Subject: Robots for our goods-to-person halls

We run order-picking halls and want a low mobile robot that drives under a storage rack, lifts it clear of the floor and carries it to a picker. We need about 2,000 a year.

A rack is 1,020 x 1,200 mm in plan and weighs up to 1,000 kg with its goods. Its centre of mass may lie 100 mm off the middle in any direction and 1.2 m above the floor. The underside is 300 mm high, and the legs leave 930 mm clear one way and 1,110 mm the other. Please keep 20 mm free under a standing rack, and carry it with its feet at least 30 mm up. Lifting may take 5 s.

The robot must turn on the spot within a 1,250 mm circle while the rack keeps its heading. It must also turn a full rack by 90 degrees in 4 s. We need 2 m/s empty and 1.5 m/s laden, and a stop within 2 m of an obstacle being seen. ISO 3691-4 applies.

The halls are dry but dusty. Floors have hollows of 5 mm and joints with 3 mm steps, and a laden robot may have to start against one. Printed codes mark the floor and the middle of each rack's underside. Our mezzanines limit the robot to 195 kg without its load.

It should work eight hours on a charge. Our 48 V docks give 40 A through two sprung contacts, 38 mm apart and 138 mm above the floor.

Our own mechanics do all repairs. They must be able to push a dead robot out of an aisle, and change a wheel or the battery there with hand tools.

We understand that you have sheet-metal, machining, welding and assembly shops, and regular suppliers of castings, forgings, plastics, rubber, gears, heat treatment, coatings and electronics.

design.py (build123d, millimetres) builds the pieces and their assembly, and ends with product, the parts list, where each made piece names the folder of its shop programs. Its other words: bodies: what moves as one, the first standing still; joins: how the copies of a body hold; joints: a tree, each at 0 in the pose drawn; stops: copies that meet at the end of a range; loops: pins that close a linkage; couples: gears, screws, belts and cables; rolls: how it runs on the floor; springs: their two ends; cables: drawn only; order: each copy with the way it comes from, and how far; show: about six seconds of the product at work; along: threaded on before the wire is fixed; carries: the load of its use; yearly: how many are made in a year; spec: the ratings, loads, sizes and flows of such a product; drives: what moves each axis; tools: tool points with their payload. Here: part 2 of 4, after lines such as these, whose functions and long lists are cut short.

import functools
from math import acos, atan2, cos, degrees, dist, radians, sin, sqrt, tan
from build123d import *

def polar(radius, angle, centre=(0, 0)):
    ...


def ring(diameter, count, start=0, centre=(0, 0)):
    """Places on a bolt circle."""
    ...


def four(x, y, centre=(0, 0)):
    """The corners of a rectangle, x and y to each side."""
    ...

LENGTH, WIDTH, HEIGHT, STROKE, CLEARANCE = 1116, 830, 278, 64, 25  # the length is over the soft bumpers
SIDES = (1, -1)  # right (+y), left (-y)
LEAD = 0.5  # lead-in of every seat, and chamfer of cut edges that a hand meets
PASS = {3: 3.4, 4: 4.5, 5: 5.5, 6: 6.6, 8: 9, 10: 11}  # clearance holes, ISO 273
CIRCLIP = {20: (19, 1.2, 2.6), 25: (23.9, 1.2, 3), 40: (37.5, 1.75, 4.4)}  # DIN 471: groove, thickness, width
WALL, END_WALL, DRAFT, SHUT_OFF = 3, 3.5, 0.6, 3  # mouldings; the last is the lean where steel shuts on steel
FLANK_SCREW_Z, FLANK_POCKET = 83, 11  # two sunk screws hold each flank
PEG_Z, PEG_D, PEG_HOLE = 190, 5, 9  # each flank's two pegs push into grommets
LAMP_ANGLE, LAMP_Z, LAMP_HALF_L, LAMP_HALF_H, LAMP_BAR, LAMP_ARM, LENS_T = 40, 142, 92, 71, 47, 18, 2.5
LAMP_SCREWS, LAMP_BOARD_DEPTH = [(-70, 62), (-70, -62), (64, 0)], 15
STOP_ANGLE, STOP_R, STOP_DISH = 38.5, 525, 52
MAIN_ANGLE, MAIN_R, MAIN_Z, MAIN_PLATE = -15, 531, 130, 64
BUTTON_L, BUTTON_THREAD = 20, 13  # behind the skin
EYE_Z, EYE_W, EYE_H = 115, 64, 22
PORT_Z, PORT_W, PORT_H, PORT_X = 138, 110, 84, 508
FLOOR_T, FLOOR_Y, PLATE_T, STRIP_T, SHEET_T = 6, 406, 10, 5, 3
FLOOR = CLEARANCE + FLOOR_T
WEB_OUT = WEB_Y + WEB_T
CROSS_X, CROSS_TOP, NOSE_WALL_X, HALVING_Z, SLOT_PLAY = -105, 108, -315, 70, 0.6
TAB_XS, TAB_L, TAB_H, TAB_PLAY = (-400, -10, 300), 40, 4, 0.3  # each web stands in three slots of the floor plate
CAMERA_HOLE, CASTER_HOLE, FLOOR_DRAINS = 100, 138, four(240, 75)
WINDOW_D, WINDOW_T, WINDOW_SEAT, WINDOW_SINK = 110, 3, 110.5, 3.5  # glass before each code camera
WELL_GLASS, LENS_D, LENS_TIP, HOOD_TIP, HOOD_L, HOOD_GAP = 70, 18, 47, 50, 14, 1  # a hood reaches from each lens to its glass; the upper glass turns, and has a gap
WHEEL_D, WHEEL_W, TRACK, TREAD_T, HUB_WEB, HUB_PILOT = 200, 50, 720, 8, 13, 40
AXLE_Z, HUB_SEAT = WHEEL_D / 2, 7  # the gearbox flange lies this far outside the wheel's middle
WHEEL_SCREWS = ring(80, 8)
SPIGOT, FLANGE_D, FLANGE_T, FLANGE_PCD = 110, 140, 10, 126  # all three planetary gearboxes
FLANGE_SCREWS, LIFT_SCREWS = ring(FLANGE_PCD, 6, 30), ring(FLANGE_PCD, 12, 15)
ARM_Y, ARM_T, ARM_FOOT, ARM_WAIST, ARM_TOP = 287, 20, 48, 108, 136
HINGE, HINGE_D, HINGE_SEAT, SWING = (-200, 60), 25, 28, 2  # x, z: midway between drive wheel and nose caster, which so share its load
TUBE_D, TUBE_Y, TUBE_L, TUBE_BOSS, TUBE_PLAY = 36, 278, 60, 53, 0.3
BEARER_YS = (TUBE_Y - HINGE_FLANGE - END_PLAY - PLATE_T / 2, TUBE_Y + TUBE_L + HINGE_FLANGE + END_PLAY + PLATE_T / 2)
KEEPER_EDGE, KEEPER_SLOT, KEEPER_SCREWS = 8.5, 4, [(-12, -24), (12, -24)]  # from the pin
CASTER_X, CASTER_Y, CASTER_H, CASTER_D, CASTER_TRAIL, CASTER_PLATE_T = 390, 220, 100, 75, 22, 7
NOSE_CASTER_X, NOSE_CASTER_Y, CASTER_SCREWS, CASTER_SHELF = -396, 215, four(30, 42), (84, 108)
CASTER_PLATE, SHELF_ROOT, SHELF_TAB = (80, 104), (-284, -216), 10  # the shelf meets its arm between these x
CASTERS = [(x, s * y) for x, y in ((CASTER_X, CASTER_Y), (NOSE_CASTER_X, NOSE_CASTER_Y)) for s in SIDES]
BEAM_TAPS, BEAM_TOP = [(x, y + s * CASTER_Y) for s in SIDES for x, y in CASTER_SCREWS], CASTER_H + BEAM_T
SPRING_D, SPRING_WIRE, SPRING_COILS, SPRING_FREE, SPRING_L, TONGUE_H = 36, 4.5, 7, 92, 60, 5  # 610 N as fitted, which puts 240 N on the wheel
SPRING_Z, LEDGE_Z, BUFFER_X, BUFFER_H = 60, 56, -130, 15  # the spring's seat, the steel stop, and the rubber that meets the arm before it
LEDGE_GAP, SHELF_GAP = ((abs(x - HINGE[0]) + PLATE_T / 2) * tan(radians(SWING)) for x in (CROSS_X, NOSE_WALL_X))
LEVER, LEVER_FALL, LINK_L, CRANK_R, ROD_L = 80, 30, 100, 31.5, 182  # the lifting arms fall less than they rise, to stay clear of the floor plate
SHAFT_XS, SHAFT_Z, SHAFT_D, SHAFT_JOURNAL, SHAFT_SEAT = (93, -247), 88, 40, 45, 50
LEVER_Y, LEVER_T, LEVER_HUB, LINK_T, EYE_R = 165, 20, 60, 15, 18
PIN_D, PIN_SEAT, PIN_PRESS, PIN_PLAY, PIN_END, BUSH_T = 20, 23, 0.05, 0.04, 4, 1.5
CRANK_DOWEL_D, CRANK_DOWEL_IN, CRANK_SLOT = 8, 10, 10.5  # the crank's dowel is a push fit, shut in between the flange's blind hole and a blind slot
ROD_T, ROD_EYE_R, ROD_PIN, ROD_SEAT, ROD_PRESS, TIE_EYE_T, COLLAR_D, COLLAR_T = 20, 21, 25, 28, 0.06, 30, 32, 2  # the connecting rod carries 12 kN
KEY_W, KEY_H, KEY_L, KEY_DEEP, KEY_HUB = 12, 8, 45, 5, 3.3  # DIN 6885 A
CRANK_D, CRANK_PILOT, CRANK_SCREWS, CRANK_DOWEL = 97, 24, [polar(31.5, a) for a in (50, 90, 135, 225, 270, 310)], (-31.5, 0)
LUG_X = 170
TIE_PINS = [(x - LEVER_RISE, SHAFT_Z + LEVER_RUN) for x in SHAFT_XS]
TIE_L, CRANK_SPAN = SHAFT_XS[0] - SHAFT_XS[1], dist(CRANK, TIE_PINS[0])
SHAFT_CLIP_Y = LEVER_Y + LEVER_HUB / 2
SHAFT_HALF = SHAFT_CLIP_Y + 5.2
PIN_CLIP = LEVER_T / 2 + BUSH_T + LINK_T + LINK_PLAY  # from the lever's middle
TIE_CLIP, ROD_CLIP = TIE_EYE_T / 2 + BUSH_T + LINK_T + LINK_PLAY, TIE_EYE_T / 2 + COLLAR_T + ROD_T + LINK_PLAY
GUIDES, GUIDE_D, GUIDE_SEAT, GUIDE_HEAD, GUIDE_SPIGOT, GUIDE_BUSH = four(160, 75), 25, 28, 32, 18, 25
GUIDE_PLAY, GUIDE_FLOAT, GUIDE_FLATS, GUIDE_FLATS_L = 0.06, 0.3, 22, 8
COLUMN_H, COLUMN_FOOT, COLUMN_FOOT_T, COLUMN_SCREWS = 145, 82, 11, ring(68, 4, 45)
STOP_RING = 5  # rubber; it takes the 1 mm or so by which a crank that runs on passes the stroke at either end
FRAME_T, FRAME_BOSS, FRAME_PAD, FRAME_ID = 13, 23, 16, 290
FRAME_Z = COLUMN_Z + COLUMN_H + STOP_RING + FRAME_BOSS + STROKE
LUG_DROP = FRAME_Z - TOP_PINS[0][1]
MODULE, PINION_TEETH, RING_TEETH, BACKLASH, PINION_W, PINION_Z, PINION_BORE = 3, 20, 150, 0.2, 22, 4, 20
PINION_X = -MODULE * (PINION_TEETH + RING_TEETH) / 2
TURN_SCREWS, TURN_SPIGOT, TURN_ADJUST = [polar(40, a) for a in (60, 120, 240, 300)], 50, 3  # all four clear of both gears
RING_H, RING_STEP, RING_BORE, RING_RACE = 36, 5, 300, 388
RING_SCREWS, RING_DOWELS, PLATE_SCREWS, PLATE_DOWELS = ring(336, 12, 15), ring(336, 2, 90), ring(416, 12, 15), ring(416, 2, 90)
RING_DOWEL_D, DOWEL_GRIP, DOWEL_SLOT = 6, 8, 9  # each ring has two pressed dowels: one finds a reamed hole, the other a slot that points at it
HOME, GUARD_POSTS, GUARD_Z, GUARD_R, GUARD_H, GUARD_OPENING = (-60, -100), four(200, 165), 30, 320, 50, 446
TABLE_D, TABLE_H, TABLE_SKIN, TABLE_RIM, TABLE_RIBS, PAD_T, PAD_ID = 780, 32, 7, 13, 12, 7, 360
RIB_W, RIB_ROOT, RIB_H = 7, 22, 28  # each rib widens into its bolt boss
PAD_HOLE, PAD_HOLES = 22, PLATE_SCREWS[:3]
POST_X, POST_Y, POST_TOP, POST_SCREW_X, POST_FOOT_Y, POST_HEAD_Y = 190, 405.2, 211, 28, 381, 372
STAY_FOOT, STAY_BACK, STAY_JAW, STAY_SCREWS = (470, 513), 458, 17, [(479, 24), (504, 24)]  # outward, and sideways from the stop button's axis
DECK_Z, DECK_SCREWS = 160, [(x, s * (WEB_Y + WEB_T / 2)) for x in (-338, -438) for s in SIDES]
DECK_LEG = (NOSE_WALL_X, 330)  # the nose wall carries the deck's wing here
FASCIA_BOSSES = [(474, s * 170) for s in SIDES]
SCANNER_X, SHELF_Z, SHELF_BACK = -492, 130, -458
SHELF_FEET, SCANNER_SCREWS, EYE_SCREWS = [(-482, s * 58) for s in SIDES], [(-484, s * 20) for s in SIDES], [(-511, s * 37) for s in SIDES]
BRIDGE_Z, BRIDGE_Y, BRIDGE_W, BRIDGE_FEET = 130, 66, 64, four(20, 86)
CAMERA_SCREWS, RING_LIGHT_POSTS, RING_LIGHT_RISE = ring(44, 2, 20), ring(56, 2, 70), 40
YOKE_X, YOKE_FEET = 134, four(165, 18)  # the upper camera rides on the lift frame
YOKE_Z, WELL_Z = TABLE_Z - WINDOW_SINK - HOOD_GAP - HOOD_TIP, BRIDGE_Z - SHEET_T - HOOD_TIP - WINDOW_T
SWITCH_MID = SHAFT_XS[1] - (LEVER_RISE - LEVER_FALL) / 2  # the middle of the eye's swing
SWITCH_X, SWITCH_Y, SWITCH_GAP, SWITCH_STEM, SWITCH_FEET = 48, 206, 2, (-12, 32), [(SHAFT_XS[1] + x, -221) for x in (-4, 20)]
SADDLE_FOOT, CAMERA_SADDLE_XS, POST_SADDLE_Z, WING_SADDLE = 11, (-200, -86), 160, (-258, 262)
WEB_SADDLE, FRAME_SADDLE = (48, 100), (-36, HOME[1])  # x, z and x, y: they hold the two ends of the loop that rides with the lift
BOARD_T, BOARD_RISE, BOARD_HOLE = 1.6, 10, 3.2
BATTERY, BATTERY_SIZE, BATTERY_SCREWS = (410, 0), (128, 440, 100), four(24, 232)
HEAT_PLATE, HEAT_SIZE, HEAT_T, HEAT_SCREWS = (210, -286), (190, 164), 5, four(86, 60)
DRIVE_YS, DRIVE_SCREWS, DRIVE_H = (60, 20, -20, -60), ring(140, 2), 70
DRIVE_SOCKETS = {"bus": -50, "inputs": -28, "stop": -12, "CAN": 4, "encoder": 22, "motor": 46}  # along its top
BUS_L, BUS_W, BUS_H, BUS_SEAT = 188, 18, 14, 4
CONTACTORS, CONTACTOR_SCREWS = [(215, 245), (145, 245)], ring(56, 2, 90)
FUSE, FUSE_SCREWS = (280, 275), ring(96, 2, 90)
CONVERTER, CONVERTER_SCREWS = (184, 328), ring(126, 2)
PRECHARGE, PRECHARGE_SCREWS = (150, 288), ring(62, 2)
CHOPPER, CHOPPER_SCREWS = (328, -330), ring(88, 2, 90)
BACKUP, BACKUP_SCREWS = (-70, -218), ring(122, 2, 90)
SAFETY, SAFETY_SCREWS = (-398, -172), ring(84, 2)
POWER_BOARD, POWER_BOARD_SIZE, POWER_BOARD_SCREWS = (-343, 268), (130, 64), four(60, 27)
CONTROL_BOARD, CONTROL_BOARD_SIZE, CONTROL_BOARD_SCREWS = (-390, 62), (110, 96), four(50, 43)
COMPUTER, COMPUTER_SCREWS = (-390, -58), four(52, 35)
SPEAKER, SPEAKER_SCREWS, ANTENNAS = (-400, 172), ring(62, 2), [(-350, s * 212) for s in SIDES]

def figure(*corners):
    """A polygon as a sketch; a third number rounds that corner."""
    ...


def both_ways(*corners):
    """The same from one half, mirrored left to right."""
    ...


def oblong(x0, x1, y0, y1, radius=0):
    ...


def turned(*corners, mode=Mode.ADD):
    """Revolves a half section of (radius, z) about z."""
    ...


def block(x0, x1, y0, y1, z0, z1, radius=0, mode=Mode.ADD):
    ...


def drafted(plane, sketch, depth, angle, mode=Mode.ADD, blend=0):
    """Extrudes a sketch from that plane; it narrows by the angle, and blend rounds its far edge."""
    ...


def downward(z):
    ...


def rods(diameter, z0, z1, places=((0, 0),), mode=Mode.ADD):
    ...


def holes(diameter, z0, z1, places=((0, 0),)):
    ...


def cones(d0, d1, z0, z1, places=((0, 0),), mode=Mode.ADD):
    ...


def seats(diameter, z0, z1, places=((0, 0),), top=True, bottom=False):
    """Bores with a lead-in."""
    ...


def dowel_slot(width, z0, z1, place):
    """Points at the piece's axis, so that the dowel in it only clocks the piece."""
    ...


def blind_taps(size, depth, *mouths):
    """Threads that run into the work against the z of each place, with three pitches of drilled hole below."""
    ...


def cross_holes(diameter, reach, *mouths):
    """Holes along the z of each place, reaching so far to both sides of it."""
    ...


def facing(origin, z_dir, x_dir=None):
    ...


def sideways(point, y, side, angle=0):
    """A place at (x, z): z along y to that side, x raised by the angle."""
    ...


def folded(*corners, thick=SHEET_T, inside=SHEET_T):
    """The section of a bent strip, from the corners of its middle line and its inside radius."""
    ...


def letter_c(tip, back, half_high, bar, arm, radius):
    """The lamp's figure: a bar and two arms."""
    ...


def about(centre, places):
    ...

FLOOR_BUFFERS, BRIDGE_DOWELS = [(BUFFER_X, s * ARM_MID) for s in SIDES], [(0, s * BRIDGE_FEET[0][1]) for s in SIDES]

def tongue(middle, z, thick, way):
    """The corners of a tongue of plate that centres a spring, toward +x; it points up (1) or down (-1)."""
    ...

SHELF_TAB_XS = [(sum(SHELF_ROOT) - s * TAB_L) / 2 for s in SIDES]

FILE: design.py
def make_drive_arm():
    """Lies flat: x along the robot, y up. The spring pushes its nose up, and so the wheel down."""
    axle, seat, stop = (0, AXLE_Z), SPRING_Z + SPRING_L, LEDGE_Z + LEDGE_GAP
    nose, throat = NOSE_WALL_X - SPRING_D / 2 - 2, NOSE_WALL_X + SPRING_D / 2 + 4
    underside = [(nose, seat), *tongue(NOSE_WALL_X, seat, ARM_T, -1), (throat, seat, 3), (throat, 88, 10), polar(TUBE_BOSS / 2 - 1, 235, HINGE), (HINGE[0], ARM_FOOT), (BUFFER_X + 11, ARM_FOOT, 3), (CROSS_X - 10, stop, 4), (-20, stop)]
    topside = [(-20, 160), (-45, 150), (-85, ARM_WAIST, 30), (HINGE[0] + 35, ARM_WAIST, 30), (HINGE[0] - 5, ARM_TOP, 20), (nose, ARM_TOP, 6)]
    with BuildPart() as arm:
        with BuildSketch():
            with Locations(axle):
                Circle(FLANGE_D / 2 + 3)
            with Locations(HINGE):
                Circle(TUBE_BOSS / 2)
            add(figure(*underside, *topside))
            add(oblong(SHELF_TAB_XS[0] - TAB_PLAY, SHELF_TAB_XS[1] + TAB_PLAY, CASTER_H - SLOT_PLAY, CASTER_H + ARM_T), mode=Mode.SUBTRACT)
        extrude(amount=ARM_T)
        seats(SPIGOT, 0, ARM_T, [axle], bottom=True)
        seats(TUBE_D + TUBE_PLAY, 0, ARM_T, [HINGE], bottom=True)
        holes(6, 0, ARM_T, about(axle, FLANGE_SCREWS))
    return arm.part


def make_rocker_tube():
    with BuildPart() as tube:
        rods(TUBE_D, 0, TUBE_L)
        seats(HINGE_SEAT, 0, TUBE_L, bottom=True)
    return tube.part


SHELF_TAPS = about(CASTERS[2], CASTER_SCREWS)


def make_caster_shelf():
    """Drawn for the right side, and turned over for the left. Its tab stands in the drive arm's slot."""
    (back, outer), (_, inner), (front, _), _ = four(CASTER_SHELF[0] / 2, CASTER_SHELF[1] / 2, CASTERS[2])
    (first, last), (a, b) = SHELF_ROOT, SHELF_TAB_XS
    root = [(last, ARM_Y), (b, ARM_Y), (b, ARM_Y + SHELF_TAB, 2), (a, ARM_Y + SHELF_TAB, 2), (a, ARM_Y), (first, ARM_Y)]
    with BuildPart() as shelf:
        extrude(figure((front, inner, 12), (back, inner, 12), (back + 24, NOSE_CASTER_Y - 6, 30), (last, NOSE_CASTER_Y + 30, 40), *root, (first, outer, 12), (front, outer, 12)), ARM_T)
        holes(8, 0, ARM_T, SHELF_TAPS)
    return shelf.part


def make_wheel_spring():
    with BuildPart() as spring:
        rods(SPRING_D, 0, SPRING_L)
        holes(SPRING_D - 2 * SPRING_WIRE, 0, SPRING_L)
    return spring.part


def circlip_groove(size, z, way=1):
    """DIN 471: the groove begins at z and runs that way."""
    floor, thick, _ = CIRCLIP[size]
    turned((floor / 2, z), (size, z), (size, z + way * (thick + 0.1)), (floor / 2, z + way * (thick + 0.1)), mode=Mode.SUBTRACT)


def solid_of(profile):
    """Turns an outside profile into a solid bar."""
    turned((0, profile[0][1]), *profile, (0, profile[-1][1]))


HINGE_R, HINGE_TIP, HINGE_END = (HINGE_D - PIN_PLAY) / 2, BEARER_YS[0] - BEARER_YS[1] - PLATE_T - 2, 9


def make_hinge_pin():
    """Passes through both bearers of a rocker; z = 0 is the outer one's face."""
    with BuildPart() as pin:
        rods(2 * HINGE_R, HINGE_TIP, HINGE_END)
        chamfer(pin.edges().filter_by(GeomType.CIRCLE), 1)
        block(-HINGE_D, HINGE_D, -HINGE_D, -KEEPER_EDGE, (SHEET_T - KEEPER_SLOT) / 2, (SHEET_T + KEEPER_SLOT) / 2, mode=Mode.SUBTRACT)  # the keeper's slot
    return pin.part


def make_keeper_plate():
    with BuildPart() as keeper:
        block(-21, 21, KEEPER_SCREWS[0][1] - 9, -KEEPER_EDGE - 0.1, 0, SHEET_T, 2)
        holes(PASS[5], 0, SHEET_T, KEEPER_SCREWS)
    return keeper.part


HUB_R, HUB_FACE = WHEEL_D / 2 - TREAD_T, HUB_SEAT + HUB_WEB


def hub_casting(stock=0):
    """The wheel's rim and web. Stock, with its draft, lies on the rim's outside, on the seat and in the pilot."""
    half = WHEEL_W / 2
    with BuildPart() as hub:
        turned((HUB_PILOT / 2 - 1.3 * stock, HUB_SEAT - stock), (50 - 1.5 * stock, HUB_SEAT - stock), (56, HUB_SEAT + 4, 4), (HUB_R - 8, HUB_SEAT + 4, 5), (HUB_R - 6, -half),
               (HUB_R + stock, -half), (HUB_R + 1.8 * stock, half), (HUB_R - 7, half), (HUB_R - 10, HUB_FACE, 3), (HUB_PILOT / 2 - stock, HUB_FACE))
    return hub.part


def make_wheel_hub():
    with BuildPart() as hub:
        add(hub_casting())
        seats(HUB_PILOT, HUB_SEAT, HUB_FACE, top=False, bottom=True)
        holes(PASS[5], HUB_SEAT, HUB_FACE, WHEEL_SCREWS)
    return hub.part


def make_wheel_tread():
    half = WHEEL_W / 2
    with BuildPart() as tread:
        turned((HUB_R, -half), (WHEEL_D / 2 - 0.4, -half, 4), (WHEEL_D / 2, 0), (WHEEL_D / 2 - 0.4, half, 4), (HUB_R, half))
    return tread.part


# ---- Lift: a crank rocks four bell cranks, whose links push the frame up its guides

SHAFT_R, SHAFT_RUN_R, SHAFT_RUN, SHAFT_FILLET, SHAFT_BORE, CENTRE_D = (SHAFT_D - PIN_PLAY) / 2, (SHAFT_JOURNAL - PIN_PLAY) / 2, LEVER_Y - LEVER_HUB / 2, 0.5, 20, 23
SHAFT_END = [(SHAFT_RUN_R, SHAFT_RUN - 1), (SHAFT_RUN_R - 0.6, SHAFT_RUN), (SHAFT_R, SHAFT_RUN, SHAFT_FILLET), (SHAFT_R, SHAFT_HALF - 1), (SHAFT_R - 0.6, SHAFT_HALF)]


def make_cross_shaft():
    """Its hardened journals are ground to f7; the bell cranks stop on its shoulders. The connecting rod slopes it 1.4 mrad in the nearest bush. Its bore saves 1 kg."""
    with BuildPart() as shaft:
        solid_of([(r, -z, *blend) for r, z, *blend in SHAFT_END[::-1]] + SHAFT_END)
        for s in SIDES:
            circlip_groove(SHAFT_D, s * SHAFT_CLIP_Y, s)
            turned((0, s * SHAFT_HALF), (CENTRE_D / 2, s * SHAFT_HALF), (0, s * (SHAFT_HALF - CENTRE_D / 2 / tan(radians(30)))), mode=Mode.SUBTRACT)  # centre, at the bore's mouth
        holes(SHAFT_BORE, -SHAFT_HALF, SHAFT_HALF)
        with BuildSketch(Plane.YZ.offset(SHAFT_D / 2 - KEY_DEEP)):
            with Locations((0, LEVER_Y), (0, -LEVER_Y)):
                SlotOverall(KEY_L, KEY_W, rotation=90)
        extrude(amount=KEY_DEEP, mode=Mode.SUBTRACT)
    return shaft.part


LEVER_EYES, LEVER_BOSS_D, LEVER_HUB_D = [(LEVER, 0), (0, LEVER)], 38, 66
LIFT_ARM_T, TIE_ARM_T, ARM_RAMP, LEVER_RIM = 14, 26, 12, 3.5  # the tie arm is the thicker, as the rods on its two sides twist it


def bell_crank_forging(stock=0):
    """Parted in its middle plane, with 6 degrees of draft. Stock lies on the faces of hub and eyes."""
    thin, thick, lean = LIFT_ARM_T / 2, TIE_ARM_T / 2, tan(radians(6))
    with BuildPart() as forging:
        with BuildSketch() as plan:
            root, tip = LEVER_HUB_D / 2 + LEVER_RIM, LEVER_BOSS_D / 2 + LEVER_RIM
            slant = degrees(acos((root - tip) / LEVER))
            Circle(root)
            for turn, eye in zip((0, 90), LEVER_EYES):
                add(figure(polar(root, turn - slant), polar(tip, turn - slant, eye), polar(tip, turn + slant, eye), polar(root, turn + slant)))
                with Locations(eye):
                    Circle(tip)
            fillet(plan.vertices().sort_by_distance((root, root, 0))[0], 25)
        extrude(amount=thick, taper=6)
        extrude(Plane.XZ * figure((root, thick), (root + ARM_RAMP, thin, 20), (2 * LEVER, thin), (2 * LEVER, thick)), LEVER, both=True, mode=Mode.SUBTRACT)
        for diameter, web, top, place in ((LEVER_HUB_D, thick, LEVER_HUB / 2 + stock, (0, 0)), (LEVER_BOSS_D, thin, LEVER_T / 2 + stock, LEVER_EYES[0]), (LEVER_BOSS_D, thick, TIE_EYE_T / 2 + stock, LEVER_EYES[1])):
            with BuildPart(mode=Mode.PRIVATE) as boss:
                turned((0, 0), (diameter / 2 + 2, 0), (diameter / 2 + 2, web), (diameter / 2, web, 2.1), (diameter / 2 - lean * (top - web), top), (0, top))
            add(Pos(*place) * boss.part)
        mirror(about=Plane.XY)
    return forging.part


def make_bell_crank():
    """Lifting arm along x, tie arm along y."""
    with BuildPart() as lever:
        add(bell_crank_forging())
        seats(SHAFT_D, -LEVER_HUB / 2, LEVER_HUB / 2, bottom=True)
        seats(PIN_D, -LEVER_T / 2, LEVER_T / 2, LEVER_EYES[:1], bottom=True)
        seats(ROD_PIN, -TIE_EYE_T / 2, TIE_EYE_T / 2, LEVER_EYES[1:], bottom=True)
        block(0, SHAFT_D / 2 + KEY_HUB, -KEY_W / 2, KEY_W / 2, -LEVER_HUB, LEVER_HUB, mode=Mode.SUBTRACT)
    return lever.part


def two_eyes(length, waist, eye=EYE_R, seat=PIN_SEAT, thick=LINK_T):
    eyes = [(0, 0), (length, 0)]
    with BuildPart() as link:
        with BuildSketch() as plan:
            with Locations(*eyes):
                Circle(eye)
            add(oblong(0, length, -waist / 2, waist / 2))
            fillet(plan.vertices().filter_by(lambda v: abs(v.Y) > 1), 15)
        extrude(amount=thick)
        seats(seat, 0, thick, eyes)
    return link.part


def make_lift_link():
    return two_eyes(LINK_L, 20)


def make_tie_rod():
    return two_eyes(TIE_L, 20)


def make_connecting_rod():
    return two_eyes(ROD_L, 26, ROD_EYE_R, ROD_SEAT, ROD_T)


ROD_R, ROD_TIP, CRANK_MID = (ROD_PIN - PIN_PLAY) / 2, ROD_CLIP + PIN_END, LEVER_T - TIE_EYE_T / 2  # the last: the bell cranks' middle plane, from the crank's seat
ROD_JOURNAL = [(COLLAR_D / 2, TIE_EYE_T / 2), (COLLAR_D / 2, TIE_EYE_T / 2 + COLLAR_T), (ROD_R, TIE_EYE_T / 2 + COLLAR_T), (ROD_R, ROD_TIP - 1), (ROD_R - 0.6, ROD_TIP)]


def make_crank():
    """Disc and pin are one forging; the rim keeps its 6 degrees of draft."""
    with BuildPart() as pin:
        solid_of(ROD_JOURNAL)
        circlip_groove(ROD_PIN, ROD_CLIP)
    with BuildPart() as crank:
        cones(CRANK_D - 2 * LEVER_T * tan(radians(6)), CRANK_D, 0, LEVER_T)
        seats(CRANK_PILOT, 0, LEVER_T, top=False, bottom=True)
        dowel_slot(CRANK_DOWEL_D, 0, CRANK_SLOT, CRANK_DOWEL)
        with Locations(*[(x, y, LEVER_T) for x, y in CRANK_SCREWS]):
            CounterBoreHole(PASS[8] / 2, 7.5, 9)
        add(Pos(CRANK_R, 0, CRANK_MID) * pin.part)
    return crank.part


PRESS_R, RUN_R, PIN_TIP = (PIN_D + PIN_PRESS) / 2, (PIN_D - PIN_PLAY) / 2, PIN_CLIP + PIN_END
JOURNAL = [(PRESS_R, LEVER_T / 2), (RUN_R, LEVER_T / 2), (RUN_R, PIN_TIP - 1), (RUN_R - 0.6, PIN_TIP)]
TIE_R, TIE_TIP = (ROD_PIN + ROD_PRESS) / 2, TIE_CLIP + PIN_END
TIE_JOURNAL = [(TIE_R, TIE_EYE_T / 2 - 1), (TIE_R - 0.6, TIE_EYE_T / 2), (RUN_R, TIE_EYE_T / 2), (RUN_R, TIE_TIP - 1), (RUN_R - 0.6, TIE_TIP)]


def make_link_pin():
    """Pressed into a bell crank's lifting arm, with a journal on one side."""
    with BuildPart() as pin:
        solid_of([(PRESS_R - 0.6, -LEVER_T / 2), (PRESS_R, 1 - LEVER_T / 2), *JOURNAL])
        circlip_groove(PIN_D, PIN_CLIP)
    return pin.part


def make_tie_pin():
    """The same for the wider eye of the tie arm."""
    with BuildPart() as pin:
        solid_of([(TIE_R - 0.6, -TIE_EYE_T / 2), (TIE_R, 1 - TIE_EYE_T / 2), *TIE_JOURNAL])
        circlip_groove(PIN_D, TIE_CLIP)
    return pin.part


def make_drive_pin():
    """A tie pin that is pressed in up to its collar, behind which lies the connecting rod's journal."""
    with BuildPart() as pin:
        solid_of([*[(r, -z) for r, z in ROD_JOURNAL[::-1]], (TIE_R, -TIE_EYE_T / 2), *TIE_JOURNAL])
        circlip_groove(PIN_D, TIE_CLIP)
        circlip_groove(ROD_PIN, -ROD_CLIP, -1)
    return pin.part


WAIST_R, WAIST_W = RUN_R - 1, 7


def make_lug_pin():
    """Slides into a lug of the lift frame, so that the frame comes off by hand; a set screw stands in its waist."""
    with BuildPart() as pin:
        solid_of([(RUN_R - 0.6, -LEVER_T / 2), (RUN_R, 1 - LEVER_T / 2), *JOURNAL[2:]])
        turned((WAIST_R, -WAIST_W / 2), (PIN_D, -WAIST_W / 2), (PIN_D, WAIST_W / 2), (WAIST_R, WAIST_W / 2), mode=Mode.SUBTRACT)
        circlip_groove(PIN_D, PIN_CLIP)
    return pin.part


COLUMN_STOP, COLUMN_ROOM = COLUMN_H - 2 * GUIDE_BUSH, GUIDE_HEAD + 4


def column_casting(stock=0):
    with BuildPart() as column:
        turned((COLUMN_ROOM / 2 - 3.2, -stock), (COLUMN_FOOT / 2 + stock / 25, -stock), (COLUMN_FOOT / 2 - COLUMN_FOOT_T / 25, COLUMN_FOOT_T), (25.5, COLUMN_FOOT_T, 3), (21.5 - stock / 35, COLUMN_H + stock), (GUIDE_SEAT / 2 - 2.2, COLUMN_H + stock))
    return column.part


def make_guide_column():
    with BuildPart() as column:
        add(column_casting())
        seats(GUIDE_SEAT, COLUMN_STOP, COLUMN_H)
        holes(COLUMN_ROOM, 0, COLUMN_STOP)
        holes(PASS[6], 0, COLUMN_FOOT_T, COLUMN_SCREWS)
    return column.part


GUIDE_R, GUIDE_L, GUIDE_TAP, RUN_OUT = (GUIDE_D - GUIDE_PLAY) / 2, 2 * GUIDE_BUSH + 2 * STOP_RING + STROKE, 19, 0.2
SPIGOT_R = (GUIDE_SPIGOT - GUIDE_FLOAT) / 2  # each shaft finds its place in its bushes before its screw is tightened
GUIDE_FLATS_Z = GUIDE_L - STOP_RING - 1 - GUIDE_FLATS_L / 2
GUIDE_PROFILE = [(GUIDE_HEAD / 2 - LEAD, -8), (GUIDE_HEAD / 2, LEAD - 8), (GUIDE_HEAD / 2, 0), (GUIDE_R, 0), (GUIDE_R, GUIDE_L - 1), (GUIDE_R - LEAD, GUIDE_L), (SPIGOT_R, GUIDE_L), (SPIGOT_R, GUIDE_L + 4.5), (SPIGOT_R - LEAD, GUIDE_L + 5)]


def make_guide_shaft():
    with BuildPart() as shaft:
        solid_of(GUIDE_PROFILE)
        turned((GUIDE_R - RUN_OUT, 0), (GUIDE_R + 1, 0), (GUIDE_R + 1, 2), (GUIDE_R - RUN_OUT, 2), mode=Mode.SUBTRACT)  # run-out for the grinding wheel
        for s in SIDES:  # a spanner holds the shaft here while its screw is tightened
            block(-GUIDE_D, GUIDE_D, s * GUIDE_FLATS / 2, s * GUIDE_D, GUIDE_FLATS_Z - GUIDE_FLATS_L / 2, GUIDE_FLATS_Z + GUIDE_FLATS_L / 2, mode=Mode.SUBTRACT)
        blind_taps(8, GUIDE_TAP, Pos(0, 0, GUIDE_PROFILE[-1][1]))
    return shaft.part


FRAME_LUGS, LUG_ROOT, FRAME_NOSE = four(LUG_X, LEVER_Y), 18, PINION_X - 51
FRAME_SADDLE_TAP = about(FRAME_SADDLE, [(SADDLE_FOOT, 0)])
LUG_SCREWS = [facing((x, y, -LUG_DROP), (x / LUG_X, 0, 0)) for x, y in FRAME_LUGS]  # from each pin's axis toward the nearer end


def frame_casting(stock=0):
    """Top face on z = 0, where the flask parts. Stock lies on that face, the bosses, the motor pad and the lugs' cheeks."""
    lean = tan(radians(2))
    half = [(200, 0, 300), (188, 100, 30), (214, 150, 15), (214, 188, 15), (75, 188, 100), (0, 200, 200), (-75, 188, 100), (-214, 188, 15), (-214, 150, 15), (-190, 100, 25), (-205, 52, 15), (PINION_X - 53, 52, 15)]
    with BuildPart() as frame:
        plan = figure(*half, *[(x, -y, r) for x, y, r in half[:0:-1]])
        drafted(downward(stock), plan, FRAME_T + stock, 2)
        cones(FRAME_ID + 2 * lean * FRAME_T, FRAME_ID - 2 * lean * stock, -FRAME_T, stock, mode=Mode.SUBTRACT)
        rim = 18 + lean * stock
        drafted(downward(stock), oblong(HOME[0] - rim, FRAME_SADDLE[0] + 6 + rim, -HOME[1] - rim, 165, 15), FRAME_T + stock, 2)  # tab for the home switch and a cable saddle
        cones(44 - 2 * lean * stock, 44 + 2 * lean * (FRAME_BOSS - FRAME_T), -FRAME_BOSS - stock, -FRAME_T, GUIDES)
        drafted(downward(-FRAME_T), oblong(PINION_X - 45, PINION_X + 45, -45, 45, 8), FRAME_PAD - FRAME_T + stock, 3)
        add([Pos(x, y) * frame_lug(stock) for x, y in FRAME_LUGS])
        underside = frame.faces().filter_by(Plane.XY).sort_by(SortBy.AREA)[-2]
        fillet([edge for root in underside.inner_wires().sort_by(SortBy.LENGTH)[:-1] for edge in root.edges()], 2.5)
    return frame.part


@functools.cache
def frame_lug(stock):
    with BuildPart() as lug:
        with BuildSketch(Plane.XZ):
            add(both_ways((22, -FRAME_T), (19.2, -LUG_DROP - 19, 15)))
        extrude(amount=LEVER_T, both=True)
        extrude(Plane.YZ * both_ways((LEVER_T / 2 + 3.5, -FRAME_T), (LEVER_T / 2 + 2, -LUG_DROP - 21)), 30, both=True, mode=Mode.INTERSECT)
        if not stock:
            for s in SIDES:
                block(-30, 30, s * LEVER_T / 2, s * LEVER_T, -2 * LUG_DROP, -LUG_ROOT, mode=Mode.SUBTRACT)
    return lug.part


def make_lift_frame():
    with BuildPart() as frame:
        add(frame_casting())
        block(-LENGTH, FRAME_NOSE, -WIDTH, WIDTH, -FRAME_BOSS, 0, mode=Mode.SUBTRACT)  # dressed where the gate was
        cross_holes(PIN_D, LEVER_T, *[sideways((x, -LUG_DROP), y, 1) for x, y in FRAME_LUGS])
        cross_holes(6, PIN_D / 2, *[place * Pos(0, 0, 15) for place in LUG_SCREWS])
        with Locations(*GUIDES):
            CounterBoreHole(PASS[8] / 2, 7.5, 9)
        seats(GUIDE_SPIGOT, -FRAME_BOSS, 6 - FRAME_BOSS, GUIDES, top=False, bottom=True)
        for diameter, places in ((8, RING_SCREWS), (RING_DOWEL_D, RING_DOWELS), (5, GUARD_POSTS + FRAME_SADDLE_TAP + YOKE_FEET), (12.5, [HOME])):
            holes(diameter, -FRAME_T, 0, places)
        dowel_slot(RING_DOWEL_D, -DOWEL_SLOT, 0, RING_DOWELS[1])
        for width, depth, places in ((TURN_SPIGOT, FRAME_PAD, [(0, 0)]), (PASS[6], FRAME_PAD, TURN_SCREWS), (11, 7, TURN_SCREWS)):  # slots that set the backlash
            with BuildSketch():
                with Locations(*about((PINION_X, 0), places)):
                    SlotCenterToCenter(TURN_ADJUST, width)
            extrude(amount=-depth, mode=Mode.SUBTRACT)
    return frame.part


# ---- Turntable


def gear_outline(teeth):
    """Involute teeth of 20 degrees, one on +x; each flank is the arc through three of its points."""
    pitch = MODULE * teeth / 2
    base, root, tip = pitch * cos(radians(20)), pitch - 1.25 * MODULE, pitch + MODULE
    involute = lambda r: tan(acos(base / r)) - acos(base / r)
    half = lambda r: 90 / teeth + degrees(involute(pitch) - involute(max(r, base)) - BACKLASH / 4 / pitch)
    start = max(base, root)
    with BuildSketch() as flat:
        with BuildLine() as line:
            for s in SIDES:
                ThreePointArc(*[polar(r, s * half(r)) for r in (start, (start + pitch) / 2 + MODULE / 3, tip)])
                if root < base:
                    Line(polar(root, s * half(root)), polar(base, s * half(base)))
            ThreePointArc(polar(tip, -half(tip)), (tip, 0), polar(tip, half(tip)))
            ThreePointArc(polar(root, half(root)), polar(root, 180 / teeth), polar(root, 360 / teeth - half(root)))
            add([edge.rotate(Axis.Z, 360 * k / teeth) for edge in line.edges() for k in range(1, teeth)])
        make_face()
    return flat.sketch


PINION_KEY, PINION_KEY_HUB = 6, 2.8  # DIN 6885 A 6 x 6


def make_pinion():
    with BuildPart() as pinion:
        extrude(gear_outline(PINION_TEETH), PINION_W, dir=(0, 0, 1))
        seats(PINION_BORE, 0, PINION_W, top=False, bottom=True)
        block(0, PINION_BORE / 2 + PINION_KEY_HUB, -PINION_KEY / 2, PINION_KEY / 2, 0, PINION_W, mode=Mode.SUBTRACT)
    return pinion.part


def table_casting(stock=0):
    """Load face on z = 0. Stock lies on that face and on the ring that sits on the bearing."""
    r, seat, deep, lean = TABLE_D / 2, dist((0, 0), PLATE_SCREWS[0]), TABLE_H + stock, tan(radians(2))
    with BuildPart() as rib:
        section_at = lambda x, w: Plane.YZ.offset(x) * both_ways((w / 2 + 4.5, 0), (w / 2 + 4.5, 0.2 - TABLE_SKIN), (w / 2 + 0.5, 0.2 - TABLE_SKIN, 3), (w / 2 + 0.5 - lean * (deep - TABLE_SKIN), -deep))
        loft([section_at(x, w) for x, w in ((60, RIB_W), (seat - 70, RIB_W), (seat, RIB_ROOT), (GUARD_R, RIB_W), (r, RIB_W))], ruled=True)
        keel = [(70, -TABLE_RIM), (seat - 26, -RIB_H), (seat - 4, -TABLE_H - 3), (seat + 4, -TABLE_H - 3), (seat + 26, -RIB_H), (GUARD_R - 3, 1 - TABLE_RIM), (r - 5, 1 - TABLE_RIM)]
        extrude(Plane.XZ * figure((62, -TABLE_SKIN), *keel, (r - 5, -TABLE_SKIN)), RIB_ROOT, both=True, mode=Mode.INTERSECT)
    with BuildPart() as table:
        turned((0, stock), (r + lean * stock, stock), (r - lean * TABLE_RIM, -TABLE_RIM, 2), (r - 8, -TABLE_RIM, 2), (r - 9, -TABLE_SKIN, 3), (seat + 7, -TABLE_SKIN, 3), (seat + 6 - stock / 25, -deep), (seat - 6 + stock / 25, -deep), (seat - 7, -TABLE_SKIN, 3), (0, -TABLE_SKIN))
        add([Rot(0, 0, (k + 0.5) * 360 / TABLE_RIBS) * rib.part for k in range(TABLE_RIBS)])
        cones(26 - stock / 12.5, 28, -deep, -TABLE_SKIN, PLATE_SCREWS)
        cones(14, 16, 2 - TABLE_H, -TABLE_SKIN, [HOME])  # the home switch is set 2 mm under this boss
    return table.part


def make_load_plate():
    with BuildPart() as table:
        add(table_casting())
        chamfer(table.edges().sort_by(Axis.Z)[-1], LEAD)
        holes(CAMERA_HOLE, -TABLE_SKIN, 0)
        seats(WINDOW_SEAT, -WINDOW_SINK, 0)
        with Locations(*PLATE_SCREWS):
            CounterBoreHole(PASS[10] / 2, 9, 12)
        chamfer(table.edges(Select.LAST).group_by(Axis.Z)[-1], LEAD)
        holes(RING_DOWEL_D, -TABLE_H, 0, PLATE_DOWELS[:1])
        dowel_slot(RING_DOWEL_D, -TABLE_H, DOWEL_SLOT - TABLE_H, PLATE_DOWELS[1])
    return table.part


def make_plate_pad():
    """Reaches in over the bearing, which so takes the rack's weight straight."""
    with BuildPart() as pad:
        with BuildSketch() as plan:
            Circle(TABLE_D / 2 - 5)
            Circle(PAD_ID / 2, mode=Mode.SUBTRACT)
            add(oblong(5, TABLE_D, 5, TABLE_D), mode=Mode.INTERSECT)
            fillet(plan.vertices(), 10)
        extrude(amount=PAD_T)
        holes(PAD_HOLE, 0, PAD_T, PAD_HOLES)
    return pad.part


def guard_body(inset=0, below=0):
    """A drum with 3 degrees of draft; the underside of its roof lies on z = 0."""
    lean, foot = tan(radians(3)), WALL - GUARD_H
    with BuildPart() as body:
        turned((0, foot - below), (GUARD_R - inset + lean * below, foot - below), (GUARD_R - inset - lean * (GUARD_H - inset), WALL - inset, 10 - inset), (0, WALL - inset))
    return body.part


def make_gear_guard():
    """Covers the gears, and closes the top's opening over the whole stroke."""
    with BuildPart() as guard:
        add(guard_body())
        add(guard_body(WALL), mode=Mode.SUBTRACT)
        holes(GUARD_OPENING, 0, WALL)
        holes(PASS[6], 0, WALL, GUARD_POSTS)
    return guard.part


# ---- Sheet brackets: the corners of each one's middle line, with the floor plate's top at 0, or for the yoke the lift frame's underside

MID, POST_MID, POST_BEND = SHEET_T / 2, STRIP_T / 2, 1.5 * STRIP_T
POST_LINE = [(-36, POST_MID), (-POST_MID, POST_MID), (-POST_MID, POST_TOP - FLOOR - POST_MID), (POST_HEAD_Y - POST_Y - 12, POST_TOP - FLOOR - POST_MID)]
POST_TAPS = [facing((s * POST_SCREW_X, 0, FLANK_SCREW_Z - FLOOR), (0, 1, 0)) for s in SIDES] + [Pos(0, POST_HEAD_Y - POST_Y, POST_TOP - FLOOR), facing((0, 0, POST_SADDLE_Z - FLOOR), (0, 1, 0))]
POST_PEG = facing((0, 0, PEG_Z - FLOOR), (0, 1, 0))
STAY_LINE = [(36, POST_MID), (0, POST_MID), (0, LAMP_Z - FLOOR + STAY_JAW + 14)]
SHELF_LINE = [(-38, MID), (-MID, MID), (-MID, SHELF_Z - FLOOR - MID), (-64, SHELF_Z - FLOOR - MID)]
BRIDGE_LINE = [(-BRIDGE_Y - 32, MID), (-BRIDGE_Y, MID), (-BRIDGE_Y, BRIDGE_Z - FLOOR - MID), (BRIDGE_Y, BRIDGE_Z - FLOOR - MID), (BRIDGE_Y, MID), (BRIDGE_Y + 32, MID)]
YOKE_TAPS, YOKE_TOP = CAMERA_SCREWS + RING_LIGHT_POSTS, YOKE_Z - FRAME_Z + FRAME_T
BRIDGE_TAPS = [(x, -y) for x, y in YOKE_TAPS]
YOKE_LINE = [(-YOKE_FEET[0][0] - 12, -MID), (-YOKE_X, -MID), (-YOKE_X, YOKE_TOP - MID), (YOKE_X, YOKE_TOP - MID), (YOKE_X, -MID), (YOKE_FEET[0][0] + 12, -MID)]
SWITCH_LINE = [(-23, MID), (-MID, MID), (-MID, TIE_PINS[1][1] - FLOOR + 14)]

def make_cover_post():
    with BuildPart() as post:
        extrude(Plane.YZ * folded(*POST_LINE, thick=STRIP_T, inside=POST_BEND), 40, both=True)
        extrude(Plane.XZ * both_ways((40, 0), (40, 82, 8), (20, 96, 8), (20, POST_TOP)), 120, both=True, mode=Mode.INTERSECT)
        holes(PASS[5], 0, STRIP_T, [(s * POST_SCREW_X, POST_FOOT_Y - POST_Y) for s in SIDES])
        cross_holes(5, STRIP_T, *POST_TAPS)
        cross_holes(PEG_HOLE, STRIP_T, POST_PEG)
    return post.part


def make_stop_stay():
    """Stands on edge behind a stop button, x outward from the robot's axis. Its jaws back the cover's dish above and below the button."""
    (inner, outer), axis, tip = STAY_FOOT, LAMP_Z - FLOOR, STOP_R - END_WALL - 0.3
    low, high, throat = axis - STAY_JAW, axis + STAY_JAW, STAY_BACK + 16
    with BuildPart() as stay:
        extrude(Plane.YZ.offset(STAY_BACK) * folded(*STAY_LINE, thick=STRIP_T, inside=POST_BEND), tip - STAY_BACK, dir=(1, 0, 0))
        jaws = [(tip, low - 10, 2), (tip, low, 1), (throat, low, 3), (throat, high, 3), (tip, high, 1), (tip, high + 14, 4), (STAY_BACK, high + 14, 10)]
        extrude(Plane.XZ * figure((inner, 0), (outer, 0), (outer, low - 26, 10), *jaws, (STAY_BACK, low - 4, 10), (inner, low - 26, 10)), 40, both=True, mode=Mode.INTERSECT)
        holes(PASS[6], 0, STRIP_T, STAY_SCREWS)
    return stay.part


def make_scanner_bracket():
    top = SHELF_Z - FLOOR
    with BuildPart() as bracket:
        extrude(Plane.XZ * folded(*SHELF_LINE), 70, both=True)
        extrude(Plane.YZ * both_ways((70, 0), (70, 22, 8), (46, 60, 8), (46, SHELF_Z)), 70, both=True, mode=Mode.INTERSECT)
        holes(PASS[6], 0, SHEET_T, about((-SHELF_BACK, 0), SHELF_FEET))  # wide, to aim the scanner
        holes(PASS[3], top - SHEET_T, top, about((-SHELF_BACK, 0), SCANNER_SCREWS + EYE_SCREWS))
    return bracket.part


def make_camera_bridge():
    top = BRIDGE_Z - FLOOR
    with BuildPart() as bridge:
        extrude(Plane.YZ * folded(*BRIDGE_LINE), BRIDGE_W / 2, both=True)
        holes(PASS[5], 0, SHEET_T, BRIDGE_FEET)
        holes(4, 0, SHEET_T, BRIDGE_DOWELS)
        holes(3, top - SHEET_T, top, BRIDGE_TAPS)
    return bridge.part


def make_camera_yoke():
    """Spans the lift frame's bore, whose underside is z = 0, and holds the upper camera close under the load plate's glass."""
    with BuildPart() as yoke:
        extrude(Plane.XZ * folded(*YOKE_LINE), BRIDGE_W / 2, both=True)
        holes(PASS[5], -SHEET_T, 0, YOKE_FEET)
        holes(3, YOKE_TOP - SHEET_T, YOKE_TOP, YOKE_TAPS)
    return yoke.part


WELL_R, WELL_H, WELL_SPIGOT = CAMERA_HOLE / 2 - 0.2, WELL_Z - FLOOR, 3
WELL_INSIDE = [(WELL_GLASS / 2 - 6, WELL_H - 2), (WELL_GLASS / 2 + 0.5, WELL_H - 2, 1), (WELL_R - 2.1, 0), (WELL_R - 2, -WELL_SPIGOT)]


def make_camera_well():
    """Closes the floor plate's camera hole, and holds the glass up against the lens hood."""
    seat = WELL_GLASS / 2 + 0.5
    with BuildPart() as well:
        turned(*WELL_INSIDE, (WELL_R - 0.3, -WELL_SPIGOT), (WELL_R, 0), (WELL_R + 5, 0), (WELL_R + 5, 2), (WELL_R - 0.6, 2, 1), (seat + 2, WELL_H - 2), (seat + 1.8, WELL_H + 2),
               (seat + 0.2, WELL_H + 2), (seat, WELL_H), (WELL_GLASS / 2 - 5.9, WELL_H))
    return well.part


HOOD_BORE, HOOD_WALL = LENS_D - 0.5, 2


def make_lens_hood():
    """Grips the lens. It keeps the ring light and dust off that part of the glass through which the camera looks."""
    with BuildPart() as hood:
        rods(HOOD_BORE + 2 * HOOD_WALL, 0, HOOD_L)
        holes(HOOD_BORE, 0, HOOD_L)
    return hood.part


def make_switch_bracket():
    with BuildPart() as bracket:
        extrude(Plane.YZ * folded(*SWITCH_LINE), SWITCH_X + 16, both=True)
        (front, back), half, top = SWITCH_STEM, SWITCH_X + 16, SWITCH_LINE[-1][1]
        extrude(Plane.XZ * figure((back, 0), (back, 94, 8), (half, 118, 8), (half, top, 8), (-half, top, 8), (-half, 118, 8), (front, 84, 8), (front, 0)), 40, both=True, mode=Mode.INTERSECT)
        holes(PASS[5], 0, SHEET_T, about((-SWITCH_MID, SWITCH_Y), SWITCH_FEET))
        with BuildSketch(Plane.XZ):  # each switch is set in its slot to meet the bell crank's eye 2 mm before the stroke ends
            with Locations(*[(s * SWITCH_X, TIE_PINS[1][1] - FLOOR) for s in SIDES]):
                SlotCenterToCenter(4, 12.5)
        extrude(amount=SHEET_T, mode=Mode.SUBTRACT)
    return bracket.part


CASE_TAPS = about(COMPUTER, COMPUTER_SCREWS) + about(SPEAKER, SPEAKER_SCREWS) + about(SAFETY, SAFETY_SCREWS)
DECK_TAPS = {3: about(POWER_BOARD, POWER_BOARD_SCREWS) + about(CONTROL_BOARD, CONTROL_BOARD_SCREWS) + CASE_TAPS, 5: about(WING_SADDLE, [(0, SADDLE_FOOT)])}


def make_deck():
    """A wing on its right carries the power board."""
    half = [(-440, 230, 20), (-486, 186, 10), (-486, 150, 10), (-452, 130, 10)]
    x, y = DECK_LEG
    wing = [(-326, 230, 8), (-244, 230, 8), (-244, 290, 10), (x + 12, y + 10, 8), (x - 12, y + 10, 8), (-410, 302, 6)]
    with BuildPart() as deck:
        extrude(figure(*wing, *half, *[(x, -y, r) for x, y, r in half[::-1]], (-326, -230, 8)), SHEET_T)
        block(-381, -349, -4, 10, 0, SHEET_T, 6, Mode.SUBTRACT)  # the camera leads come up here
        for diameter, places in ((PASS[5], [*DECK_SCREWS, DECK_LEG]), *DECK_TAPS.items(), (PASS[6], ANTENNAS), (4, [(-x, y) for x, y in FASCIA_BOSSES])):
            holes(diameter, 0, SHEET_T, places)
    return deck.part


HEAT_TAPS = [p for y in DRIVE_YS for p in about((0, y), DRIVE_SCREWS)]


def make_heat_plate():
    with BuildPart() as plate:
        with BuildSketch():
            RectangleRounded(*HEAT_SIZE, 6)
        extrude(amount=HEAT_T)
        holes(PASS[5], 0, HEAT_T, HEAT_SCREWS)
        holes(4, 0, HEAT_T, HEAT_TAPS)
    return plate.part


# ---- Circuit boards, drawn bare


def board(outline, screws):
    with BuildPart() as bare:
        extrude(outline, BOARD_T)
        holes(BOARD_HOLE, 0, BOARD_T, screws)
    return bare.part


def make_control_board():
    return board(RectangleRounded(*CONTROL_BOARD_SIZE, 3), CONTROL_BOARD_SCREWS)


def make_power_board():
    return board(RectangleRounded(*POWER_BOARD_SIZE, 3), POWER_BOARD_SCREWS)


def make_lamp_board():
    return board(letter_c(-84, 74, LAMP_HALF_H - 1, 28, LAMP_ARM - 2, 3), LAMP_SCREWS)


def make_ring_light():
    return board(Circle(34) - Circle(11), RING_LIGHT_POSTS)


# ---- Bought units, to their outer sizes and fixings


def gearmotor_case(gearbox_l, motor_l, screws):
    """Flange on z = 0; below it the gearbox, an 80 mm servo and the cap over brake and encoder."""
    with BuildPart() as case:
        turned((0, -gearbox_l), (SPIGOT / 2 - 1, -gearbox_l), (SPIGOT / 2 - 1, -13), (SPIGOT / 2 - 0.02, -12), (SPIGOT / 2 - 0.02, 0), (FLANGE_D / 2, 0), (FLANGE_D / 2, FLANGE_T), (0, FLANGE_T))
        block(-40, 40, -40, 40, -gearbox_l - motor_l, -gearbox_l, 9)
        rods(76, -gearbox_l - motor_l - 30, -gearbox_l - motor_l)
        holes(6.5, 0, FLANGE_T, screws)
    return case.part


WHEEL_FACE = TRACK / 2 + HUB_SEAT - ARM_Y - ARM_T
CRANK_FACE = LEVER_Y - CRANK_MID - WEB_OUT
WHEEL_SOCKET_YS = (250, 225)  # an angled plug for power and brake, which swivels; encoder


def make_wheel_gearmotor():
    with BuildPart() as case:
        add(gearmotor_case(ARM_T, 120, FLANGE_SCREWS))
        rods(SPIGOT, FLANGE_T, WHEEL_FACE - 4)
        holes(100.1, WHEEL_FACE - 18, WHEEL_FACE)
        for y, reach in zip(WHEEL_SOCKET_YS, (54, 50)):
            block(39, reach, -9, 9, y - ARM_Y - ARM_T - 9, y - ARM_Y - ARM_T + 9)
    return case.part


def make_wheel_flange():
    with BuildPart() as flange:
        solid_of([(50, -18), (50, 0), (HUB_PILOT / 2 - 0.02, 0), (HUB_PILOT / 2 - 0.02, 7), (HUB_PILOT / 2 - 1, 8)])
        holes(5, -15, 0, WHEEL_SCREWS)
    return flange.part


def make_lift_gearmotor():
    with BuildPart() as case:
        add(gearmotor_case(140, 110, LIFT_SCREWS))
        rods(SPIGOT, FLANGE_T, CRANK_FACE - 3)  # neck with the outer taper roller bearing
        holes(90.1, CRANK_FACE - 20, CRANK_FACE)
        for x in (-15, 15):
            block(x - 9, x + 9, -29, -11, -288, -280)  # sockets
    return case.part


def make_lift_flange():
    with BuildPart() as flange:
        solid_of([(45, -20), (45, 0), (CRANK_PILOT / 2 - 0.02, 0), (CRANK_PILOT / 2 - 0.02, 7), (CRANK_PILOT / 2 - 1, 8)])
        holes(8, -17, 0, CRANK_SCREWS)
        holes(CRANK_DOWEL_D, -CRANK_DOWEL_IN, 0, [CRANK_DOWEL])
    return flange.part


def make_turn_gearmotor():
    """Right-angle gearbox under z = 0, with a 60 mm servo along x."""
    with BuildPart() as case:
        block(-40, 40, -43, 43, -74, 0, 4)
        solid_of([(TURN_SPIGOT / 2 - 0.04, 0), (TURN_SPIGOT / 2 - 0.04, 4), (TURN_SPIGOT / 2 - 1, 5)])
        with BuildSketch(Plane.YZ.offset(65)):
            with Locations((0, -38)):
                RectangleRounded(60, 60, 7)
        extrude(amount=100)
        with BuildSketch(Plane.YZ.offset(40)):
            with Locations((0, -38)):
                Circle(28)
        extrude(amount=150)
        for x in (135, 155):
            block(x - 8, x + 8, -38, -29, -46, -30)  # sockets
        holes(28.1, -15, 5)
        holes(6, -14, 0, TURN_SCREWS)
    return case.part


def make_turn_shaft():
    """The gearbox's output with its keyway; the pinion's shoulder is z = 0."""
    r = PINION_BORE / 2 - 0.01
    with BuildPart() as shaft:
        solid_of([(14, -15 - FRAME_PAD - PINION_Z), (14, 0), (r, 0), (r, PINION_W + 2.5), (r - LEAD, PINION_W + 3)])
        circlip_groove(PINION_BORE, PINION_W)
        with BuildSketch(Plane.YZ.offset(PINION_BORE / 2 - 3.5)):
            with Locations((0, PINION_W / 2)):
                SlotOverall(20, PINION_KEY, rotation=90)
        extrude(amount=4, mode=Mode.SUBTRACT)
    return shaft.part


def raceway(gap):
    r, z = RING_RACE / 2 + gap, RING_H / 2
    return [(r, z - 4), (r + 4, z), (r, z + 4)]


def make_slewing_inner():
    top = RING_H - RING_STEP
    with BuildPart() as inner:
        turned((RING_BORE / 2, 0), (RING_RACE / 2, 0), *raceway(0), (RING_RACE / 2, top), (RING_BORE / 2, top))
        with Locations(*[(x, y, top) for x, y in RING_SCREWS]):
            CounterBoreHole(PASS[8] / 2, 7.5, 9)
        holes(RING_DOWEL_D, 0, DOWEL_GRIP, RING_DOWELS)
    return inner.part


def make_slewing_outer():
    r = RING_RACE / 2 + 0.05
    with BuildPart() as outer:
        extrude(Pos(0, 0, RING_STEP) * Rot(0, 0, 180 / RING_TEETH) * gear_outline(RING_TEETH), PINION_W - 2, dir=(0, 0, 1))
        rods(440, RING_STEP + PINION_W - 2, RING_H)
        turned((0, 0), (r, 0), *raceway(0.05), (r, RING_H), (0, RING_H), mode=Mode.SUBTRACT)
        holes(10, RING_H - 24, RING_H, PLATE_SCREWS)
        holes(RING_DOWEL_D, RING_H - DOWEL_GRIP, RING_H, PLATE_DOWELS)
    return outer.part


def make_caster_plate():
    with BuildPart() as plate:
        x, y = (size / 2 for size in CASTER_PLATE)
        block(-x, x, -y, y, CASTER_H - CASTER_PLATE_T, CASTER_H, 9)
        rods(72, 88, CASTER_H - CASTER_PLATE_T)
        holes(40.1, 88, 96)
        holes(PASS[8], 0, CASTER_H, CASTER_SCREWS)
    return plate.part


def make_caster_fork():
    with BuildPart() as fork:
        solid_of([(30, 79), (36, 82), (36, 88), (20, 88), (20, 95)])
        extrude(Plane.XZ * figure((-26, 80), (CASTER_TRAIL - 12, 24, 10), (CASTER_TRAIL + 16, 24, 10), (28, 80)), 6, both=True)
        with Locations(sideways((CASTER_TRAIL, CASTER_D / 2), 0, 1)):
            Cylinder(7.5, 56)
            with Locations((0, 0, 27.5), (0, 0, -27.5)):
                Cylinder(11, 3)
    return fork.part


def make_caster_wheel():
    with BuildPart() as wheel:
        turned((7.55, 6.1), (14, 6.1), (14, 7), (CASTER_D / 2, 7, 3), (CASTER_D / 2, 29, 3), (28, 29), (26, 25.9), (7.55, 25.9))
    return wheel.part


EAR = 3  # the mounting feet of the electric units


def unit(length, width, height, screws, hole, ear=EAR):
    """A case on a foot plate with screw holes."""
    x, y = max(length / 2, max(p[0] for p in screws) + 6), max(width / 2, max(p[1] for p in screws) + 6)
    with BuildPart() as case:
        block(-x, x, -y, y, 0, ear, 3)
        block(-length / 2, length / 2, -width / 2, width / 2, ear, height, 3)
        holes(hole, 0, ear, screws)
    return case.part


def make_battery():
    length, width, height = BATTERY_SIZE
    with BuildPart() as pack:
        block(-length / 2, length / 2, -width / 2, width / 2, 0, height, 6)
        block(-34, 34, -width / 2 - 22, width / 2 + 22, 0, EAR, 6)
        holes(PASS[6], 0, EAR, BATTERY_SCREWS)
        for s in SIDES:
            block(-58, -38, s * width / 2, s * (width / 2 + 50), 30, 90)  # power and signal sockets
            block(length / 2, length / 2 + 30, s * 80, s * 100, PORT_Z - BEAM_TOP - 10, PORT_Z - BEAM_TOP + 10)  # charge sockets, mouth down
            extrude(Plane.YZ.offset(-12) * (oblong(s * 30, s * 150, height - 10, height + 24, 9) - oblong(s * 36, s * 144, height - 9, height + 20, 4)), 10, both=True)  # handles
    return pack.part


def make_servo_drive():
    with BuildPart() as drive:
        add(unit(124, 32, DRIVE_H - 6, DRIVE_SCREWS, PASS[4], 4))
        for name, x in DRIVE_SOCKETS.items():
            half = 10 if name in ("bus", "motor") else 6
            block(x - half, x + half, -13, 13, DRIVE_H - 6, DRIVE_H)
        holes(4, DRIVE_H - 10, DRIVE_H, [(DRIVE_SOCKETS["bus"], 0)])
    return drive.part


BUS_SCREWS = [(0, y) for y in DRIVE_YS]


def make_busbar():
    """Plugs onto all four drives; its terminals open downward at both ends."""
    with BuildPart() as bar:
        block(-BUS_W / 2, BUS_W / 2, -BUS_L / 2, BUS_L / 2, 0, BUS_H, 2)
        with Locations(*[(x, y, BUS_H) for x, y in BUS_SCREWS]):
            CounterBoreHole(PASS[4] / 2, 4, BUS_H - BUS_SEAT)
    return bar.part


def make_contactor():
    with BuildPart() as contactor:
        add(unit(40, 40, 12, CONTACTOR_SCREWS, PASS[5]))
        rods(40, 12, 52)
        cones(17, 11, 52, 72, ring(22, 2))  # boots over the studs
    return contactor.part


def make_fuse_holder():
    with BuildPart() as holder:
        add(unit(28, 80, 26, FUSE_SCREWS, PASS[5]))
        block(-9, 9, -20, 20, 26, 34, 2)
        cones(17, 11, 26, 46, ring(60, 2, 90))  # boots over the studs
    return holder.part


def make_precharge_resistor():
    return unit(50, 16, 16, PRECHARGE_SCREWS, PASS[5])


def make_backup_unit():
    with BuildPart() as backup:
        add(unit(44, 110, 44, BACKUP_SCREWS, PASS[5]))
        block(-6, 6, -50, 50, 44, 50)  # sockets
    return backup.part


def finned(length, width, height, screws, hole):
    with BuildPart() as case:
        add(unit(length, width, height, screws, hole))
        with Locations((0, 0, height)), GridLocations(0, 8, 1, int(width / 8) - 1):
            Box(length, 4, 12, mode=Mode.SUBTRACT)
    return case.part


def make_converter():
    return finned(110, 62, 36, CONVERTER_SCREWS, PASS[5])


def make_brake_chopper():
    return finned(40, 76, 40, CHOPPER_SCREWS, PASS[5])


def make_computer():
    with BuildPart() as computer:
        add(finned(92, 100, 42, COMPUTER_SCREWS, PASS[3]))
        block(28, 44, -44, 44, 34, 44)  # sockets
    return computer.part


def make_safety_controller():
    with BuildPart() as controller:
        add(unit(68, 56, 44, SAFETY_SCREWS, PASS[3]))
        block(34, 38, -24, 24, 16, 43)  # plug-in terminals on three sides and on top
        block(-30, 30, -34, -28, 16, 43)
        block(-38, -34, 10, 24, 5, 17)
        block(-30, 30, 12, 24, 44, 47)
    return controller.part


def make_speaker():
    with BuildPart() as speaker:
        add(unit(52, 52, 22, SPEAKER_SCREWS, PASS[3]))
        cones(16, 46, 16, 22, mode=Mode.SUBTRACT)
    return speaker.part


def make_antenna():
    with BuildPart() as antenna:
        solid_of([(3, -10), (3, 0), (11, 0), (11, 12), (6, 16), (5, 55, 3)])
    return antenna.part


def make_scanner():
    with BuildPart() as scanner:
        block(-28, 28, -28, 28, 0, 48, 6)
        solid_of([(24.5, 48), (24.5, 54), (21, 80, 4)])
        holes(3, 0, 7, about((-SCANNER_X, 0), SCANNER_SCREWS))
    return scanner.part


def make_obstacle_camera():
    """Hangs under z = 0 and looks along -x."""
    drop = SHELF_Z - SHEET_T - EYE_Z
    with BuildPart() as camera:
        block(-13, 13, -44, 44, -2 * drop, 0, 3)
        extrude(Plane.YZ * oblong(2 - EYE_W / 2, EYE_W / 2 - 2, 2 - EYE_H / 2 - drop, EYE_H / 2 - 2 - drop, 6), -21)
        cross_holes(11, 1.5, *[facing((-21, y, -drop), (1, 0, 0)) for y in (-19, 0, 19)])
        holes(3, -7, 0, [(0, y) for x, y in EYE_SCREWS])
    return camera.part


def make_code_camera():
    with BuildPart() as camera:
        add(unit(30, 30, 30, four(*CAMERA_SCREWS[0]), PASS[3]))
        rods(LENS_D, 30, LENS_TIP)
        cones(8, 15, LENS_TIP - 3, LENS_TIP, mode=Mode.SUBTRACT)
    return camera.part


def make_camera_window(diameter):
    with BuildPart() as window:
        rods(diameter, 0, WINDOW_T)
    return window.part


def make_proximity_switch():
    """M12 x 1 barrel; the sensing face is z = 0."""
    with BuildPart() as switch:
        solid_of([(4.5, -64), (4.5, -58), (6, -58), (6, -LEAD), (6 - LEAD, 0)])
    return switch.part


def make_stop_collar():
    with BuildPart() as collar:
        solid_of([(11, -13), (11, 0), (15, 0), (15, 9, 1)])
    return collar.part


def make_stop_head():
    with BuildPart() as head:
        solid_of([(9, 9), (9, 15), (20, 15, 1.5), (20, 30, 8)])
    return head.part


def make_stop_contacts():
    with BuildPart() as contacts:
        block(-15, 15, -15, 15, -19, -13, 2)
        block(-10, 10, -19, 19, -47, -19)
    return contacts.part


def make_main_switch():
    """Front plate, knob and threaded bush; the knob stands at "run"."""
    with BuildPart() as switch:
        rods(22, -13, 0)
        block(-MAIN_PLATE / 2, MAIN_PLATE / 2, -MAIN_PLATE / 2, MAIN_PLATE / 2, 0, 4, 6)
        cones(52, 48, 4, 9)
        drafted(Pos(0, 0, 9) * Rot(0, 0, -45), oblong(-23, 23, -6, 6, 4), 11, 5)
    return switch.part


def make_main_contacts():
    with BuildPart() as contacts:
        block(-20, 20, -20, 20, -29, -13, 4)
    return contacts.part


def make_push_button():
    with BuildPart() as button:
        solid_of([(7, -BUTTON_L), (7, -BUTTON_THREAD), (8, -BUTTON_THREAD), (8, 0), (9.5, 0), (9.5, 1.2), (8.7, 2), (7, 2), (7, 1.5), (6, 1.5), (6, 2.3)])
    return button.part


def make_buffer():
    with BuildPart() as buffer:
        solid_of([(3, -FLOOR_T), (3, 0), (10, 0), (10, BUFFER_H, 2)])
    return buffer.part
